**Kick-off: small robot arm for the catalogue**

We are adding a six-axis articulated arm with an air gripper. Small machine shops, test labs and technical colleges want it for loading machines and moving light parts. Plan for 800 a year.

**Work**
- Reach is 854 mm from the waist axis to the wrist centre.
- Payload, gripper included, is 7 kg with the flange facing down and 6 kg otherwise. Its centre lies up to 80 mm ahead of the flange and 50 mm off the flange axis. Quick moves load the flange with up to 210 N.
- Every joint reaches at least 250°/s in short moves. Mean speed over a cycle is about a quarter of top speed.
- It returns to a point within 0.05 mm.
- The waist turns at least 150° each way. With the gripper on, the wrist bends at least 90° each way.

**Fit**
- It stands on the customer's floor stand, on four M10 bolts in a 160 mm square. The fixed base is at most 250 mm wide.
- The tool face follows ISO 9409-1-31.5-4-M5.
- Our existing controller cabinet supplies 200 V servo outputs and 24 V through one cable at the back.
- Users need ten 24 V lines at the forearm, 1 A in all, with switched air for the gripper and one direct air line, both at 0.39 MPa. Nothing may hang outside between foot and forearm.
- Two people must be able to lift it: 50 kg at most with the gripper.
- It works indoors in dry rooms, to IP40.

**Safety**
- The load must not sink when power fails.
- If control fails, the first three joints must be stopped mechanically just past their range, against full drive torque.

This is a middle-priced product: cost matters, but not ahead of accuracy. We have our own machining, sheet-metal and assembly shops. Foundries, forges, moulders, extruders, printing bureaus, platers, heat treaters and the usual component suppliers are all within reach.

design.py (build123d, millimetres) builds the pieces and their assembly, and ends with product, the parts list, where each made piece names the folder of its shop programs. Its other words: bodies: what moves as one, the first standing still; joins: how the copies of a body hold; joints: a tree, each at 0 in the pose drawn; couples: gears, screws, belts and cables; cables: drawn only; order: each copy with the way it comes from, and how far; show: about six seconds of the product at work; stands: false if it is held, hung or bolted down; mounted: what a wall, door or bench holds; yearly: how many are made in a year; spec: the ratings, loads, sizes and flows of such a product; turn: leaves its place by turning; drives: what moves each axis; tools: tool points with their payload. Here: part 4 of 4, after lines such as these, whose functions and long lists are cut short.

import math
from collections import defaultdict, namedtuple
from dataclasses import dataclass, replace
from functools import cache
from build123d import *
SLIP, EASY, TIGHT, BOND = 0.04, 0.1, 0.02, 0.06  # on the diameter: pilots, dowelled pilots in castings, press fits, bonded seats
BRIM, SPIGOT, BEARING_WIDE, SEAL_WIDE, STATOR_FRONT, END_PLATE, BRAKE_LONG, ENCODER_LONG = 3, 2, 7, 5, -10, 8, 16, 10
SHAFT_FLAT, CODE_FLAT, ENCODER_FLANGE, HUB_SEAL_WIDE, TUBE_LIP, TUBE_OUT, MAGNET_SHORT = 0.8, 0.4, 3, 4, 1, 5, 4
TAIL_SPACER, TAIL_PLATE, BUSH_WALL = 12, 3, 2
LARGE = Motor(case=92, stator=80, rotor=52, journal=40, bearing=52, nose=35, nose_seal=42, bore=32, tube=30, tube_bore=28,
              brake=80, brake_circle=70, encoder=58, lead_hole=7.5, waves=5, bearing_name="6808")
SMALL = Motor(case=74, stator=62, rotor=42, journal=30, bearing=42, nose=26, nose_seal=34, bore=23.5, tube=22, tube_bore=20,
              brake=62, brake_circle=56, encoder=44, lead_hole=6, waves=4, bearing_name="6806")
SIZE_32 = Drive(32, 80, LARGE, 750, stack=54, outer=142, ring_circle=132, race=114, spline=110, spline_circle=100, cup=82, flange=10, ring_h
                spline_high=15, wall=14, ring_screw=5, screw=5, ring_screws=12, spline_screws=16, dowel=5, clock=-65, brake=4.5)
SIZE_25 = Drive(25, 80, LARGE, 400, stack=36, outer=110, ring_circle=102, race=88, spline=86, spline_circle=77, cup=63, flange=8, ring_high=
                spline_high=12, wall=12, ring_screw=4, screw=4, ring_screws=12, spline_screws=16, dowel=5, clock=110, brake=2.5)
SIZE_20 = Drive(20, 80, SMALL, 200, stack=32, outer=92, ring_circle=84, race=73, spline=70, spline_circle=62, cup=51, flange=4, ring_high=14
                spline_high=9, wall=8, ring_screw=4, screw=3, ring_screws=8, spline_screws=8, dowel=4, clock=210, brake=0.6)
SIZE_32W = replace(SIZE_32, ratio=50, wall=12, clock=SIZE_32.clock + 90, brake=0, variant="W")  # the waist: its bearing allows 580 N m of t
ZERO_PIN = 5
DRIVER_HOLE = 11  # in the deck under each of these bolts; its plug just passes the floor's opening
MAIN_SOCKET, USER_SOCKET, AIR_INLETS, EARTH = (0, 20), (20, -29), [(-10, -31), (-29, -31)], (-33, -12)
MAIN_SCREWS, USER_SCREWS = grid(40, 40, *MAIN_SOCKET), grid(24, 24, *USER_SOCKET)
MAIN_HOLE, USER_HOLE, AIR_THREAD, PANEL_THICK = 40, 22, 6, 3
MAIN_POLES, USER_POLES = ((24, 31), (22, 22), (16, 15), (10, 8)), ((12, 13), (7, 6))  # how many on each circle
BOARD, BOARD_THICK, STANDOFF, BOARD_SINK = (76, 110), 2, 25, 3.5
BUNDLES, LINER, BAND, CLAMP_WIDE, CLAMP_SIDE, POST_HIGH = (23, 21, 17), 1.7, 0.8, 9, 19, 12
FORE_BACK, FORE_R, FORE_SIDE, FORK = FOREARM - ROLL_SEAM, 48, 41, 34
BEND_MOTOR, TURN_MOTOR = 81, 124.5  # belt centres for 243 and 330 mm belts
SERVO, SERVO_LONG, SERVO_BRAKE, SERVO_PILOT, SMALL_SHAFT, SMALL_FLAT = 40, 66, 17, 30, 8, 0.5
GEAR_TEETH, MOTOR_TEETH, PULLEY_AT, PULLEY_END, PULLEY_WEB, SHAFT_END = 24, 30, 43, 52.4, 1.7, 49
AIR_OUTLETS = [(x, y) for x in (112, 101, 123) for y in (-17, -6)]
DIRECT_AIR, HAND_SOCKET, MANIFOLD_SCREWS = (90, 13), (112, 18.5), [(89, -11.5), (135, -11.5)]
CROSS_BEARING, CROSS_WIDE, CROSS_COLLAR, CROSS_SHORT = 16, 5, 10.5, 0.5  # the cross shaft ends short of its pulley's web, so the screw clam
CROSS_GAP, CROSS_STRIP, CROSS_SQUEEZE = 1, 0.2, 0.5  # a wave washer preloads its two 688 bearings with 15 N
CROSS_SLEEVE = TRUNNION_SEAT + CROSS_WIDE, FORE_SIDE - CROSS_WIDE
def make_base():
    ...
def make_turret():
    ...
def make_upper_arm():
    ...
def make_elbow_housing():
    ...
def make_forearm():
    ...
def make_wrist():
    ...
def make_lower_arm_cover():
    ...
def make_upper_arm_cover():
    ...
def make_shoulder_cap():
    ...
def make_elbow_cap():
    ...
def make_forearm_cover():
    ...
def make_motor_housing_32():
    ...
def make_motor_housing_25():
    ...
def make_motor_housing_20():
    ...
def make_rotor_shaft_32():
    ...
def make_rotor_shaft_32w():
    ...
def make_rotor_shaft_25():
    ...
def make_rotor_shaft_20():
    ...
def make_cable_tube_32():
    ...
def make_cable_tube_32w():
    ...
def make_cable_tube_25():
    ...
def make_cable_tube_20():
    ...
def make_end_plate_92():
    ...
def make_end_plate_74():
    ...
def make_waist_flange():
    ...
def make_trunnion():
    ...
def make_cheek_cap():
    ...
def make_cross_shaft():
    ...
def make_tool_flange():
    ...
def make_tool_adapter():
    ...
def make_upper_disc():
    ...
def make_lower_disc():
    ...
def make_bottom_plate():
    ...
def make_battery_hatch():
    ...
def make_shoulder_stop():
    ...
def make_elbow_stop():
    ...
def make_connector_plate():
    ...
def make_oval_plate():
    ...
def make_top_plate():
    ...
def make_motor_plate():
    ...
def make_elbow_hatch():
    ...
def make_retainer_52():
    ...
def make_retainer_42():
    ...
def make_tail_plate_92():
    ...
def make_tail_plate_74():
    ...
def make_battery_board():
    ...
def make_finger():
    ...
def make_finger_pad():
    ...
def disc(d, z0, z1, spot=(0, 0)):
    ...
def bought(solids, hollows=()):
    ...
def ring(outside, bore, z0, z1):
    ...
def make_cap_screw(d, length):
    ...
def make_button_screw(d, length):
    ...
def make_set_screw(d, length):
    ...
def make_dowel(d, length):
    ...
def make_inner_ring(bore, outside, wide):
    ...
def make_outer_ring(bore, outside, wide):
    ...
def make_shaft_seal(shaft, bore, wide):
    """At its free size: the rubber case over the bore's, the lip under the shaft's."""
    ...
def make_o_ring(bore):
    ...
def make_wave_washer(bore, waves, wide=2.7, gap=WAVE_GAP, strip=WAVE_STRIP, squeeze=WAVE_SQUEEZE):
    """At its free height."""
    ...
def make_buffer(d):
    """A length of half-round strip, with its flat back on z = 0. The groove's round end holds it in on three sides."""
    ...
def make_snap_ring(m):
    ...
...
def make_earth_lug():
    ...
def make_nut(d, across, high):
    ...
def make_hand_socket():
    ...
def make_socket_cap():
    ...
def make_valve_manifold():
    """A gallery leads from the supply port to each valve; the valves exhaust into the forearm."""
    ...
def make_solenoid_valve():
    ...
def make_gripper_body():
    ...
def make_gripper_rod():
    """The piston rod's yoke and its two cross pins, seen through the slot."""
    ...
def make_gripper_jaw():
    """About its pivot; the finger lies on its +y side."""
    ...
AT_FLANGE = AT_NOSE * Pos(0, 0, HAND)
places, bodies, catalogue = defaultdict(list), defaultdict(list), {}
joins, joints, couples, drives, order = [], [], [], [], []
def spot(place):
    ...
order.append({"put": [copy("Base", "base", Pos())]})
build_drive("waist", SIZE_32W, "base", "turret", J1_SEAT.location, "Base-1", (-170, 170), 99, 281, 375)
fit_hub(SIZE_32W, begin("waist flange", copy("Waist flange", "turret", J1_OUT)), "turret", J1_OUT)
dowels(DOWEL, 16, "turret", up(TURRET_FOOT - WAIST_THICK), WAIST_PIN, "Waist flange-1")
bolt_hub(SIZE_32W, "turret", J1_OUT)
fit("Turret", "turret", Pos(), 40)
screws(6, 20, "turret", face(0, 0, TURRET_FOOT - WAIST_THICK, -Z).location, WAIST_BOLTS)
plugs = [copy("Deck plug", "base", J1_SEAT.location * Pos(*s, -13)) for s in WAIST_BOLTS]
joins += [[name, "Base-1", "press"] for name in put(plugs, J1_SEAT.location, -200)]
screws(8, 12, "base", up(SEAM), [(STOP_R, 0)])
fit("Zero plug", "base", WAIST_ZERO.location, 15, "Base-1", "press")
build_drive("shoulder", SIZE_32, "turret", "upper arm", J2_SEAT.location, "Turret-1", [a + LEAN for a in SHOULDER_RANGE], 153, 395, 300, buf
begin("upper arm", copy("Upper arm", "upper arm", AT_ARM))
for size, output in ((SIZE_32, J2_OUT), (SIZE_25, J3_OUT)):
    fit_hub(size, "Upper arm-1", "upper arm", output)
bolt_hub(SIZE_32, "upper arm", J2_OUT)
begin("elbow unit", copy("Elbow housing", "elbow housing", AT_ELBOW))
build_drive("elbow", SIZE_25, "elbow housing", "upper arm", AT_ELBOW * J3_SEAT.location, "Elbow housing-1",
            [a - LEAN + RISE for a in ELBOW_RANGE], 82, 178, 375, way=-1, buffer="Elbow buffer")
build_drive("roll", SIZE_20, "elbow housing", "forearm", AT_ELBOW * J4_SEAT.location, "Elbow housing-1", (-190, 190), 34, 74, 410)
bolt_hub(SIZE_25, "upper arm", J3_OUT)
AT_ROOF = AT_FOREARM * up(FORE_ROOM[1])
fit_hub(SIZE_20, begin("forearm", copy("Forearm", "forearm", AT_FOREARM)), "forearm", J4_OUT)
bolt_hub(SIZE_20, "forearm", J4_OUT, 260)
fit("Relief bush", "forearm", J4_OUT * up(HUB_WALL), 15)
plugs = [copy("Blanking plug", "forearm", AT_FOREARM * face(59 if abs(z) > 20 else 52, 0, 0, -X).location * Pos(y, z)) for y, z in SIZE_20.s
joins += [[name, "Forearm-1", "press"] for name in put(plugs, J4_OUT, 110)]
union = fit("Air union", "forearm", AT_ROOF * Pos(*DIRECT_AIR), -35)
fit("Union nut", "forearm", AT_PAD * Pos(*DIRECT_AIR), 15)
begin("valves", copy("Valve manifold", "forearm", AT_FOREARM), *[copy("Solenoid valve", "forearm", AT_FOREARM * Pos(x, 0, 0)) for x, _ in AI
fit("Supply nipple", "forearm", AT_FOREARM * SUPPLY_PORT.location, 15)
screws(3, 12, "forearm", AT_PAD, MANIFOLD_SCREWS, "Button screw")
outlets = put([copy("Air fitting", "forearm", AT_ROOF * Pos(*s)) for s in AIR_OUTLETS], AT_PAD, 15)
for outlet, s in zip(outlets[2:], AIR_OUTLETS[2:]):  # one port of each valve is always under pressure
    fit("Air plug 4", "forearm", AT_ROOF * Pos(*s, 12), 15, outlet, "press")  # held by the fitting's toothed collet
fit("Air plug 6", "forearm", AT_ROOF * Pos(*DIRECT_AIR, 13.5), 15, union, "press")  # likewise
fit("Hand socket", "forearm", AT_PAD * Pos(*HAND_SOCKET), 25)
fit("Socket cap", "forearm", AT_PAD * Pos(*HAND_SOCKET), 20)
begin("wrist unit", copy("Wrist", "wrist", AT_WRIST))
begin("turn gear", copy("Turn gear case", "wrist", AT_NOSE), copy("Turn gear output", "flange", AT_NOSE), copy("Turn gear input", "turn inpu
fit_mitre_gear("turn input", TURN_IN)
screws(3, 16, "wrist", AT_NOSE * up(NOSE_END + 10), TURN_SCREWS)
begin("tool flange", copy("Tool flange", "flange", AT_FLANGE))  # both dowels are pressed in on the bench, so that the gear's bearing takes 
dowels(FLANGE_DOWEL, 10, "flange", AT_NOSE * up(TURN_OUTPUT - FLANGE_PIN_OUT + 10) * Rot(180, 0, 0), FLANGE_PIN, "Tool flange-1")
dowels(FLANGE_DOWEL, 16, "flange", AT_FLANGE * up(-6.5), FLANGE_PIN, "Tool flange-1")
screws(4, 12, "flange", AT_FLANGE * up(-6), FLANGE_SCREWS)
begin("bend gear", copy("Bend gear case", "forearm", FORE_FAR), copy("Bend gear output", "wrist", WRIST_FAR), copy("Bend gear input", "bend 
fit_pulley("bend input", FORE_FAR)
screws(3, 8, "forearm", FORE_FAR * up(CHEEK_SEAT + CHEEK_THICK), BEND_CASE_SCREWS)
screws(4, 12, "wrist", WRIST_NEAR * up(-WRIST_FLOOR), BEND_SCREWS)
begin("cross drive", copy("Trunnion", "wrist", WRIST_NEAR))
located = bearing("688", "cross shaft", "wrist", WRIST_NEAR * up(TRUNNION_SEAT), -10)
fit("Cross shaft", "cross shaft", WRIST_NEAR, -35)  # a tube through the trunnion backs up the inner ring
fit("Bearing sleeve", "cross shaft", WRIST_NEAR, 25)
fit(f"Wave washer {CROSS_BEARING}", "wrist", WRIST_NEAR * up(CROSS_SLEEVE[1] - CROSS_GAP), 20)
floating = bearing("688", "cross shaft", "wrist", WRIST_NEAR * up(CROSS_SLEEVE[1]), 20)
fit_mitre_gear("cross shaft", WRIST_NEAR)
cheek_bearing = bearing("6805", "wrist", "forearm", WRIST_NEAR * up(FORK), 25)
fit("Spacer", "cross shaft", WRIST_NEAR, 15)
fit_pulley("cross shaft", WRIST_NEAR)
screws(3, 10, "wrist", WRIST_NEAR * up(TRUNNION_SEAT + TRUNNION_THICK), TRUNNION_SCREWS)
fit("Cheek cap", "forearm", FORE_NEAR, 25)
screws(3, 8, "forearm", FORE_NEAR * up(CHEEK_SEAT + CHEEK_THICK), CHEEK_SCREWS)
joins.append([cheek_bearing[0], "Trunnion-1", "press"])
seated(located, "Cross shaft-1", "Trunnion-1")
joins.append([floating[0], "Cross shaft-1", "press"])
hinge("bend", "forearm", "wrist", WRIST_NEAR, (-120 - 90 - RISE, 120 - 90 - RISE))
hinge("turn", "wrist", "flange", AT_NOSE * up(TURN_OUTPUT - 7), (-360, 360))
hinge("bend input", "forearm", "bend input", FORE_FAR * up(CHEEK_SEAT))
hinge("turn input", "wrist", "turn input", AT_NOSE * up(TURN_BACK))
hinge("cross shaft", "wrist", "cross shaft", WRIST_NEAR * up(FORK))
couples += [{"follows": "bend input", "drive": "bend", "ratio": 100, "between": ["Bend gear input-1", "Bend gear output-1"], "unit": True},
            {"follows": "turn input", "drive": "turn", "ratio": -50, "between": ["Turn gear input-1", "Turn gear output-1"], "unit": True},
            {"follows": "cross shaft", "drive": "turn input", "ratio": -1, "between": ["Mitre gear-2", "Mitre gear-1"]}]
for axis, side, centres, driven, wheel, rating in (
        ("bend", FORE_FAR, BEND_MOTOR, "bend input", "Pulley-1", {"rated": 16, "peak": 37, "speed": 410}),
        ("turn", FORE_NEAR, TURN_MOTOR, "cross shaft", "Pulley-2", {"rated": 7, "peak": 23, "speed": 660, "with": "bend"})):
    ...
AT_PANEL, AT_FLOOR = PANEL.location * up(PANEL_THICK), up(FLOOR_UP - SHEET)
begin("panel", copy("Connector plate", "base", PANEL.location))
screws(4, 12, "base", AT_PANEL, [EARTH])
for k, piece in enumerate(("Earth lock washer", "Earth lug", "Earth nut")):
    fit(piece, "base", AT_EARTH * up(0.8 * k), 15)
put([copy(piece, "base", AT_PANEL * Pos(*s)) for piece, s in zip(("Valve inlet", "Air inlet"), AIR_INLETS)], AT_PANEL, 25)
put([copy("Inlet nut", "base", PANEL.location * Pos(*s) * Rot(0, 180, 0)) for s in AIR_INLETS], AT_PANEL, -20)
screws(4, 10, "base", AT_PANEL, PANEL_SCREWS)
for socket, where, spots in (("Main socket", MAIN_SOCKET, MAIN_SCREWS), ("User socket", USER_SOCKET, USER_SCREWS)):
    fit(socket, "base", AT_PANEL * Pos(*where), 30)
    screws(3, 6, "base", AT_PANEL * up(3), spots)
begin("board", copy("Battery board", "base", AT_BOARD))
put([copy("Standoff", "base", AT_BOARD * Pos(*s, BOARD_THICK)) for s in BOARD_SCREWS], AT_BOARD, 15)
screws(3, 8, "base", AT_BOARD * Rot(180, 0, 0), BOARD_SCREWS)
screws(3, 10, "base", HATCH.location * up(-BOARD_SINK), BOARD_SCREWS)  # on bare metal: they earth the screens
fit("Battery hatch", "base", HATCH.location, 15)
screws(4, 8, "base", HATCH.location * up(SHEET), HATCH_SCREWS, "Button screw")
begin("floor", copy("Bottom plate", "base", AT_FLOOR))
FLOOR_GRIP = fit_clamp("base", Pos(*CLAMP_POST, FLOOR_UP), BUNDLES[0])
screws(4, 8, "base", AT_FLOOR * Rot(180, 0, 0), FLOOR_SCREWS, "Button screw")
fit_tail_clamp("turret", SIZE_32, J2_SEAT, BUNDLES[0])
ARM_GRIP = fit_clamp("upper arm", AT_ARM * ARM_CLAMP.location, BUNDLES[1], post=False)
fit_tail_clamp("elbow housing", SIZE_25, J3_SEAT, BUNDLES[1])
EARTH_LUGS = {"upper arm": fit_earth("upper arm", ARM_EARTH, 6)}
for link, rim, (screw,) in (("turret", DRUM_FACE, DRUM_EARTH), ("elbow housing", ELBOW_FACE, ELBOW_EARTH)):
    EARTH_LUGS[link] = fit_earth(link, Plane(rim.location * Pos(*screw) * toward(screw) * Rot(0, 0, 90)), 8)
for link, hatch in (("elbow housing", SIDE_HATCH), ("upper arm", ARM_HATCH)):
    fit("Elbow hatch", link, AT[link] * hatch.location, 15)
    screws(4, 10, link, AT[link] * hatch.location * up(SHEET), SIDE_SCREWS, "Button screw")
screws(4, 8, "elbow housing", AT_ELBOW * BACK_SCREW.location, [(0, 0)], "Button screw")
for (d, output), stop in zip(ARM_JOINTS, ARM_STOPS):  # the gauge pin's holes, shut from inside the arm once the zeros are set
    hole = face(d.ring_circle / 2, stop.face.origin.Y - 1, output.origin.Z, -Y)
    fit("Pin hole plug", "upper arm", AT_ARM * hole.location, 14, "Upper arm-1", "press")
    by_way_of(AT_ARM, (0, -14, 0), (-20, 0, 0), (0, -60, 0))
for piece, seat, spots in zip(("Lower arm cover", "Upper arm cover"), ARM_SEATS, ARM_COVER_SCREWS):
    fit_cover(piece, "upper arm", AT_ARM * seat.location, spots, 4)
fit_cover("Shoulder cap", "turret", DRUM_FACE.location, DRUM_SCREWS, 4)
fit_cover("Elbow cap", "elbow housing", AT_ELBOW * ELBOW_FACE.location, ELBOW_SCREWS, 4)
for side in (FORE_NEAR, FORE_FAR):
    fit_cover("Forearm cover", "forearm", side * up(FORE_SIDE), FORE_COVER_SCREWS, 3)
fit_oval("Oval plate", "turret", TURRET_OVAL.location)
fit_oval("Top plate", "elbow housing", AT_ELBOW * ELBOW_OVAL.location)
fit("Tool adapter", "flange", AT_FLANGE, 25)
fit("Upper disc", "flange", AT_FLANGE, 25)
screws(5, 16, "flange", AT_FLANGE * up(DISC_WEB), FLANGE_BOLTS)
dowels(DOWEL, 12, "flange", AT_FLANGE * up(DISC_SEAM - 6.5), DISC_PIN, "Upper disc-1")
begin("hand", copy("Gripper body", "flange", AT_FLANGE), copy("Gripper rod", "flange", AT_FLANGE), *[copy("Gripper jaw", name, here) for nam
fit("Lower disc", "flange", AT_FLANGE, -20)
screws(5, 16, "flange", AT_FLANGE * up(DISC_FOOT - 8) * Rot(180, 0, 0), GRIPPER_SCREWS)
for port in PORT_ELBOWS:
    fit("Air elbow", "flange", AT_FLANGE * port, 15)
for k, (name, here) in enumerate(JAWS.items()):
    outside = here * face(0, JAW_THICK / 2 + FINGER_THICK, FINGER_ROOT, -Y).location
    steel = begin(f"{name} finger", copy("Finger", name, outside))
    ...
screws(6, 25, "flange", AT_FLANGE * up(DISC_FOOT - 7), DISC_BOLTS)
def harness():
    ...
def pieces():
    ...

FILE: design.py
def copies(name, piece):
    return [place * piece for place in places[name]]


if __name__ == "__main__":
    assembly = Compound(children=[
        *copies("Base", make_base()),  # Base
        *copies("Motor housing 32", make_motor_housing_32()),  # Motor housing 32
        *copies("Stator 32", make_stator(SIZE_32)),  # Stator 32
        *copies("Wave washer 52", make_wave_washer(LARGE.bearing, LARGE.waves)),  # Wave washer 52
        *copies("Rotor shaft 32W", make_rotor_shaft_32w()),  # Rotor shaft 32W
        *copies("Rotor 32", make_rotor(SIZE_32)),  # Rotor 32
        *copies("Inner ring 6808", make_inner_ring(40, 52, 7)),  # Inner ring 6808
        *copies("Outer ring 6808", make_outer_ring(40, 52, 7)),  # Outer ring 6808
        *copies("End plate 92", make_end_plate_92()),  # End plate 92
        *copies("Lead bush 92", make_lead_bush(LARGE)),  # Lead bush 92
        *copies("Retainer 52", make_retainer_52()),  # Retainer 52
        *copies("Snap ring 40", make_snap_ring(LARGE)),  # Snap ring 40
        *copies("Code disc 80", make_code_disc(LARGE)),  # Code disc 80
        *copies("Encoder 80", make_encoder(LARGE)),  # Encoder 80
        *copies("Motor socket", make_motor_socket()),  # Motor socket
        *copies("Tail spacer", ring(6, 3.2, -TAIL_SPACER, 0)),  # Tail spacer
        *copies("Tail plate 92", make_tail_plate_92()),  # Tail plate 92
        *copies("Tube bush 30", make_tube_bush(LARGE)),  # Tube bush 30
        *copies("Shaft seal 40", make_shaft_seal(LARGE.journal, LARGE.bearing, SEAL_WIDE)),  # Shaft seal 40
        *copies("O ring 112", make_o_ring(112)),  # O ring 112
        *copies("Wave generator 32W", make_wave_generator(SIZE_32W)),  # Wave generator 32W
        *copies("Flexspline 32W", make_flexspline(SIZE_32W)),  # Flexspline 32W
        *copies("Roller outer ring 32W", make_roller_outer_ring(SIZE_32W)),  # Roller outer ring 32W
        *copies("Roller inner ring 32W", make_roller_inner_ring(SIZE_32W)),  # Roller inner ring 32W
        *copies("Circular spline 32W", make_circular_spline(SIZE_32W)),  # Circular spline 32W
        *copies("Waist flange", make_waist_flange()),  # Waist flange
        *copies("Shaft seal 35", make_shaft_seal(LARGE.nose, LARGE.nose_seal, HUB_SEAL_WIDE)),  # Shaft seal 35
        *copies("O ring 84", make_o_ring(84)),  # O ring 84
        *copies("Cable tube 32W", make_cable_tube_32w()),  # Cable tube 32W
        *copies("Grommet 30", make_grommet(LARGE)),  # Grommet 30
        *copies("Hub grommet", make_hub_grommet()),  # Hub grommet
        *copies("Turret", make_turret()),  # Turret
        *copies("Zero plug", bought([disc(ZERO_PIN + 0.4, -5, 0), disc(ZERO_PIN + 3, 0, 1)])),  # Zero plug
        *copies("Deck plug", bought([disc(DRIVER_HOLE + 0.4, 0, 10)])),  # Deck plug
        *copies("Pin hole plug", bought([disc(ZERO_PIN + 0.4, 0, 14)])),  # Pin hole plug
        *copies("Rotor shaft 32", make_rotor_shaft_32()),  # Rotor shaft 32
        *copies("Brake hub 32", make_brake_hub(LARGE)),  # Brake hub 32
        *copies("Brake 32", make_brake(LARGE)),  # Brake 32
        *copies("Brake disc 32", make_brake_disc(LARGE)),  # Brake disc 32
        *copies("Wave generator 32", make_wave_generator(SIZE_32)),  # Wave generator 32
        *copies("Flexspline 32", make_flexspline(SIZE_32)),  # Flexspline 32
        *copies("Roller outer ring 32", make_roller_outer_ring(SIZE_32)),  # Roller outer ring 32
        *copies("Roller inner ring 32", make_roller_inner_ring(SIZE_32)),  # Roller inner ring 32
        *copies("Circular spline 32", make_circular_spline(SIZE_32)),  # Circular spline 32
        *copies("Shoulder stop", make_shoulder_stop()),  # Shoulder stop
        *copies("Buffer", make_buffer(SIZE_32)),  # Buffer
        *copies("Elbow buffer", make_buffer(SIZE_25)),  # Elbow buffer
        *copies("Upper arm", make_upper_arm()),  # Upper arm
        *copies("Cable tube 32", make_cable_tube_32()),  # Cable tube 32
        *copies("O ring 65", make_o_ring(65)),  # O ring 65
        *copies("Cable tube 25", make_cable_tube_25()),  # Cable tube 25
        *copies("Elbow housing", make_elbow_housing()),  # Elbow housing
        *copies("Motor housing 25", make_motor_housing_25()),  # Motor housing 25
        *copies("Stator 25", make_stator(SIZE_25)),  # Stator 25
        *copies("Rotor shaft 25", make_rotor_shaft_25()),  # Rotor shaft 25
        *copies("Rotor 25", make_rotor(SIZE_25)),  # Rotor 25
        *copies("Brake hub 25", make_brake_hub(LARGE)),  # Brake hub 25
        *copies("Brake 25", make_brake(LARGE)),  # Brake 25
        *copies("Brake disc 25", make_brake_disc(LARGE)),  # Brake disc 25
        *copies("O ring 88", make_o_ring(88)),  # O ring 88
        *copies("Wave generator 25", make_wave_generator(SIZE_25)),  # Wave generator 25
        *copies("Flexspline 25", make_flexspline(SIZE_25)),  # Flexspline 25
        *copies("Roller outer ring 25", make_roller_outer_ring(SIZE_25)),  # Roller outer ring 25
        *copies("Roller inner ring 25", make_roller_inner_ring(SIZE_25)),  # Roller inner ring 25
        *copies("Circular spline 25", make_circular_spline(SIZE_25)),  # Circular spline 25
        *copies("Elbow stop", make_elbow_stop()),  # Elbow stop
        *copies("Motor housing 20", make_motor_housing_20()),  # Motor housing 20
        *copies("Stator 20", make_stator(SIZE_20)),  # Stator 20
        *copies("Wave washer 42", make_wave_washer(SMALL.bearing, SMALL.waves)),  # Wave washer 42
        *copies("Rotor shaft 20", make_rotor_shaft_20()),  # Rotor shaft 20
        *copies("Rotor 20", make_rotor(SIZE_20)),  # Rotor 20
        *copies("Inner ring 6806", make_inner_ring(30, 42, 7)),  # Inner ring 6806
        *copies("Outer ring 6806", make_outer_ring(30, 42, 7)),  # Outer ring 6806
        *copies("End plate 74", make_end_plate_74()),  # End plate 74
        *copies("Lead bush 74", make_lead_bush(SMALL)),  # Lead bush 74
        *copies("Retainer 42", make_retainer_42()),  # Retainer 42
        *copies("Snap ring 30", make_snap_ring(SMALL)),  # Snap ring 30
        *copies("Brake hub 20", make_brake_hub(SMALL)),  # Brake hub 20
        *copies("Brake 20", make_brake(SMALL)),  # Brake 20
        *copies("Brake disc 20", make_brake_disc(SMALL)),  # Brake disc 20
        *copies("Code disc 62", make_code_disc(SMALL)),  # Code disc 62
        *copies("Encoder 62", make_encoder(SMALL)),  # Encoder 62
        *copies("Tail plate 74", make_tail_plate_74()),  # Tail plate 74
        *copies("Tube bush 22", make_tube_bush(SMALL)),  # Tube bush 22
        *copies("Shaft seal 30", make_shaft_seal(SMALL.journal, SMALL.bearing, SEAL_WIDE)),  # Shaft seal 30
        *copies("O ring 72", make_o_ring(72)),  # O ring 72
        *copies("Wave generator 20", make_wave_generator(SIZE_20)),  # Wave generator 20
        *copies("Flexspline 20", make_flexspline(SIZE_20)),  # Flexspline 20
        *copies("Roller outer ring 20", make_roller_outer_ring(SIZE_20)),  # Roller outer ring 20
        *copies("Roller inner ring 20", make_roller_inner_ring(SIZE_20)),  # Roller inner ring 20
        *copies("Circular spline 20", make_circular_spline(SIZE_20)),  # Circular spline 20
        *copies("Forearm", make_forearm()),  # Forearm
        *copies("Shaft seal 26", make_shaft_seal(SMALL.nose, SMALL.nose_seal, HUB_SEAL_WIDE)),  # Shaft seal 26
        *copies("O ring 53", make_o_ring(53)),  # O ring 53
        *copies("Cable tube 20", make_cable_tube_20()),  # Cable tube 20
        *copies("Grommet 22", make_grommet(SMALL)),  # Grommet 22
        *copies("Relief bush", make_relief_bush()),  # Relief bush
        *copies("Blanking plug", bought([disc(11, 0, 5)])),  # Blanking plug
        *copies("Air union", make_air_union()),  # Air union
        *copies("Union nut", make_nut(10, 16, 5)),  # Union nut
        *copies("Valve manifold", make_valve_manifold()),  # Valve manifold
        *copies("Solenoid valve", make_solenoid_valve()),  # Solenoid valve
        *copies("Air fitting", make_air_fitting()),  # Air fitting
        *copies("Air elbow", make_air_elbow()),  # Air elbow
        *copies("Supply nipple", make_supply_nipple()),  # Supply nipple
        *copies("Air plug 4", make_air_plug(4)),  # Air plug 4
        *copies("Air plug 6", make_air_plug(6)),  # Air plug 6
        *copies("Hand socket", make_hand_socket()),  # Hand socket
        *copies("Socket cap", make_socket_cap()),  # Socket cap
        *copies("Wrist", make_wrist()),  # Wrist
        *copies("Turn gear case", make_turn_gear_case()),  # Turn gear case
        *copies("Turn gear output", make_turn_gear_output()),  # Turn gear output
        *copies("Turn gear input", make_turn_gear_input()),  # Turn gear input
        *copies("Mitre gear", make_mitre_gear()),  # Mitre gear
        *copies("Tool flange", make_tool_flange()),  # Tool flange
        *copies("Bend gear case", make_bend_gear_case()),  # Bend gear case
        *copies("Bend gear output", make_bend_gear_output()),  # Bend gear output
        *copies("Bend gear input", make_bend_gear_input()),  # Bend gear input
        *copies("Pulley", make_pulley(GEAR_TEETH)),  # Pulley
        *copies("Trunnion", make_trunnion()),  # Trunnion
        *copies("Inner ring 688", make_inner_ring(8, 16, 5)),  # Inner ring 688
        *copies("Outer ring 688", make_outer_ring(8, 16, 5)),  # Outer ring 688
        *copies("Cross shaft", make_cross_shaft()),  # Cross shaft
        *copies("Inner ring 6805", make_inner_ring(25, 37, 7)),  # Inner ring 6805
        *copies("Outer ring 6805", make_outer_ring(25, 37, 7)),  # Outer ring 6805
        *copies("Spacer", ring(CROSS_COLLAR, SMALL_SHAFT + EASY, FORE_SIDE, PULLEY_AT)),  # Spacer
        *copies("Bearing sleeve", ring(CROSS_COLLAR, SMALL_SHAFT + EASY, *CROSS_SLEEVE)),  # Bearing sleeve
        *copies("Wave washer 16", make_wave_washer(CROSS_BEARING, 3, 1.2, CROSS_GAP, CROSS_STRIP, CROSS_SQUEEZE)),  # Wave washer 16
        *copies("Cheek cap", make_cheek_cap()),  # Cheek cap
        *copies("Wrist motor", make_wrist_motor()),  # Wrist motor
        *copies("Wrist motor rotor", make_wrist_motor_rotor()),  # Wrist motor rotor
        *copies("Motor plate", make_motor_plate()),  # Motor plate
        *copies("Motor pulley", make_pulley(MOTOR_TEETH, rims=True)),  # Motor pulley
        *copies("Bend belt", make_belt(BEND_MOTOR)),  # Bend belt
        *copies("Turn belt", make_belt(TURN_MOTOR)),  # Turn belt
        *copies("Connector plate", make_connector_plate()),  # Connector plate
        *copies("Earth lock washer", ring(8, 4.3, 0, 0.8)),  # Earth lock washer
        *copies("Earth lug", make_earth_lug()),  # Earth lug
        *copies("Earth nut", make_nut(4, 7, 3.2)),  # Earth nut
        *copies("Air inlet", make_air_inlet(6)),  # Air inlet
        *copies("Valve inlet", make_air_inlet(4)),  # Valve inlet
        *copies("Inlet nut", make_nut(6, 10, 5.2)),  # Inlet nut
        *copies("Main socket", make_panel_socket(MAIN_HOLE, 44, 22, MAIN_SCREWS, MAIN_POLES)),  # Main socket
        *copies("User socket", make_panel_socket(USER_HOLE, 26, 14, USER_SCREWS, USER_POLES)),  # User socket
        *copies("Battery hatch", make_battery_hatch()),  # Battery hatch
        *copies("Standoff", make_nut(3, 5.5, STANDOFF)),  # Standoff
        *copies("Battery board", make_battery_board()),  # Battery board
        *copies("Bottom plate", make_bottom_plate()),  # Bottom plate
        *copies("Clamp post", make_clamp_post()),  # Clamp post
        *copies("Cable clamp 23", make_cable_clamp(BUNDLES[0])),  # Cable clamp 23
        *copies("Clamp liner 23", make_clamp_liner(BUNDLES[0])),  # Clamp liner 23
        *copies("Cable clamp 21", make_cable_clamp(BUNDLES[1])),  # Cable clamp 21
        *copies("Clamp liner 21", make_clamp_liner(BUNDLES[1])),  # Clamp liner 21
        *copies("Elbow hatch", make_elbow_hatch()),  # Elbow hatch
        *copies("Lower arm cover", make_lower_arm_cover()),  # Lower arm cover
        *copies("Upper arm cover", make_upper_arm_cover()),  # Upper arm cover
        *copies("Shoulder cap", make_shoulder_cap()),  # Shoulder cap
        *copies("Elbow cap", make_elbow_cap()),  # Elbow cap
        *copies("Forearm cover", make_forearm_cover()),  # Forearm cover
        *copies("Oval plate", make_oval_plate()),  # Oval plate
        *copies("Top plate", make_top_plate()),  # Top plate
        *copies("Tool adapter", make_tool_adapter()),  # Tool adapter
        *copies("Upper disc", make_upper_disc()),  # Upper disc
        *copies("Gripper body", make_gripper_body()),  # Gripper body
        *copies("Gripper rod", make_gripper_rod()),  # Gripper rod
        *copies("Gripper jaw", make_gripper_jaw()),  # Gripper jaw
        *copies("Lower disc", make_lower_disc()),  # Lower disc
        *copies("Finger", make_finger()),  # Finger
        *copies("Finger pad", make_finger_pad()),  # Finger pad
        *copies("Button screw M3x12", make_button_screw(3, 12)),  # Button screw M3x12
        *copies("Button screw M3x6", make_button_screw(3, 6)),  # Button screw M3x6
        *copies("Button screw M3x8", make_button_screw(3, 8)),  # Button screw M3x8
        *copies("Button screw M4x10", make_button_screw(4, 10)),  # Button screw M4x10
        *copies("Button screw M4x8", make_button_screw(4, 8)),  # Button screw M4x8
        *copies("Cap screw M3x10", make_cap_screw(3, 10)),  # Cap screw M3x10
        *copies("Cap screw M3x16", make_cap_screw(3, 16)),  # Cap screw M3x16
        *copies("Cap screw M3x25", make_cap_screw(3, 25)),  # Cap screw M3x25
        *copies("Cap screw M3x40", make_cap_screw(3, 40)),  # Cap screw M3x40
        *copies("Cap screw M3x6", make_cap_screw(3, 6)),  # Cap screw M3x6
        *copies("Cap screw M3x8", make_cap_screw(3, 8)),  # Cap screw M3x8
        *copies("Cap screw M4x10", make_cap_screw(4, 10)),  # Cap screw M4x10
        *copies("Cap screw M4x12", make_cap_screw(4, 12)),  # Cap screw M4x12
        *copies("Cap screw M4x30", make_cap_screw(4, 30)),  # Cap screw M4x30
        *copies("Cap screw M4x40", make_cap_screw(4, 40)),  # Cap screw M4x40
        *copies("Cap screw M4x50", make_cap_screw(4, 50)),  # Cap screw M4x50
        *copies("Cap screw M4x6", make_cap_screw(4, 6)),  # Cap screw M4x6
        *copies("Cap screw M4x8", make_cap_screw(4, 8)),  # Cap screw M4x8
        *copies("Cap screw M5x16", make_cap_screw(5, 16)),  # Cap screw M5x16
        *copies("Cap screw M5x35", make_cap_screw(5, 35)),  # Cap screw M5x35
        *copies("Cap screw M5x45", make_cap_screw(5, 45)),  # Cap screw M5x45
        *copies("Cap screw M5x60", make_cap_screw(5, 60)),  # Cap screw M5x60
        *copies("Cap screw M6x20", make_cap_screw(6, 20)),  # Cap screw M6x20
        *copies("Cap screw M6x25", make_cap_screw(6, 25)),  # Cap screw M6x25
        *copies("Cap screw M8x12", make_cap_screw(8, 12)),  # Cap screw M8x12
        *copies("Dowel 4x24", make_dowel(4, 24)),  # Dowel 4x24
        *copies("Dowel 5x10", make_dowel(5, 10)),  # Dowel 5x10
        *copies("Dowel 5x16", make_dowel(5, 16)),  # Dowel 5x16
        *copies("Dowel 5x40", make_dowel(5, 40)),  # Dowel 5x40
        *copies("Dowel 5x45", make_dowel(5, 45)),  # Dowel 5x45
        *copies("Dowel 5x50", make_dowel(5, 50)),  # Dowel 5x50
        *copies("Dowel 6x12", make_dowel(6, 12)),  # Dowel 6x12
        *copies("Dowel 6x16", make_dowel(6, 16)),  # Dowel 6x16

        *copies("Set screw M3x4", make_set_screw(3, 4)),  # Set screw M3x4
    ])

product = {
    "name": "Six-axis articulated arm, 854 mm reach, with air gripper",
    "yearly": 800,
    "pieces": pieces(),
    "bodies": dict(bodies),
    "joins": joins,
    "joints": joints,
    "couples": couples,
    "drives": drives,
    # With these discs on the flange, the cell's program keeps bend between -204 and 5; the bare wrist has its whole range.
    "tools": [{"on": "Tool flange-1", "at": spot(AT_FLANGE), "payload_kg": 7}],
    # The amplifiers, the stop button and its two contactors are in the controller's cabinet. A stop brakes under power (category 1), then cuts the
    # motor and brake rails; without power the amplifiers short the windings, which also stops J1. End stops are a last resort, and are renewed after a hit.
    # Zeros: J1 to J3 by the gauge pin, J4 by a level on the milled pads of elbow and forearm, J5 by a level on the flange, J6 by its dowel hole.
    # A flat cell loses only the turn count: the pin finds the motor's turn again, and the code disc keeps the angle within it.
    # Rail                  Source, through the main socket      Loads and their leads
    # 200 V, three phases   six servo amplifiers                 J1, J2 4.6 A (11 peak), J3 3.3 A (6), J4 1.3 A (2.8), J5, J6 0.9 A (2.8): an orange lead each, with earth
    # 24 V 1.7 A            five brake outputs                   J2, J3, J4: a black two-core lead each; J5, J6: two cores of the motor lead
    # 5 V 0.6 A and data    encoder inputs                       one thick brown lead to the battery board, from there a thin one to each of six encoders
    # 3.6 V 0.2 mA          lithium cell on the battery board    the encoders' turn counters, in the same leads
    # 24 V 1 A              hand outputs, by the user socket     grey lead: ten lines to the hand socket
    # 24 V 0.1 A            six valve outputs                    white seven-core lead to the manifold
    # Earth                 main socket                          a yellow lead each to screws in connector plate, turret, upper arm and elbow housing;
    #                                                            the forearm by the earth cores of its two cased motors, bolted metal to metal
    # Screens               main socket                          the seven encoder leads' screens meet on the battery board, which its spacers earth; 68 of 72 poles are used
    # Air, 0.39 MPa         two inlets                           blue tubes to the manifold and the direct outlet; the middle valve works the gripper
    # Twist of the greased harness between its clamps, each way: J1 170 degrees in 0.56 m, J2 118 in 0.35 (0.23 straight), J3 143 in 0.44 (0.30 straight), J4 190 in 0.53.
    # The leads are of a grade for 270 degrees in 0.5 m, and fill half of each tube.
    # The clamps are shut with each joint in the middle of its range; the twist that this leaves in the leads as the arm stands isn't drawn
    # The gripper's two outer tubes follow the wrist through the cell's moves only, not through J6's two full turns.
    # Each inner tube is pushed onto a barb, and each lead ends in a keyed plug; the plugs aren't drawn
    "cables": harness(),
    "order": order,
    "show": [
        {"move": {"waist": 55, "shoulder": 85, "elbow": -28, "bend": -57, "near jaw": 25, "far jaw": 25}, "seconds": 1.4},
        {"move": {"near jaw": 4, "far jaw": 4}, "seconds": 0.3},
        {"move": {"waist": 0, "shoulder": 35, "elbow": -35, "bend": -60, "roll": 70, "turn": 45}, "seconds": 1.4},
        {"move": {"waist": -70, "shoulder": 75, "elbow": -14, "bend": -61, "roll": 0, "turn": -60}, "seconds": 1.4},
        {"move": {"near jaw": 25, "far jaw": 25}, "seconds": 0.3},
        {"move": {"waist": 0, "shoulder": 0, "elbow": 0, "bend": 0, "turn": 0, "near jaw": 0, "far jaw": 0}, "seconds": 1.4},
    ],
    "stands": False,
    "mounted": ["Base-1"],
    "spec": {"grams": 38400, "ip": 40, "volts": 200, "mates": [["Tool flange-1", "PCD 31.5"], ["Base-1", "holes 160"]],
             "flows": [{"of": "air", "bar": 3.9, "in": spot(AT_PANEL * Pos(*inlet)), "out": spot(AT_ROOF * Pos(*outlet)), "bore": 1.5}
                       for inlet, outlet in zip(AIR_INLETS, (AIR_OUTLETS[0], DIRECT_AIR))],
             "loads": [{"on": "Tool flange-1", "newtons": 210}]},  # 7 kg at three times its weight
}
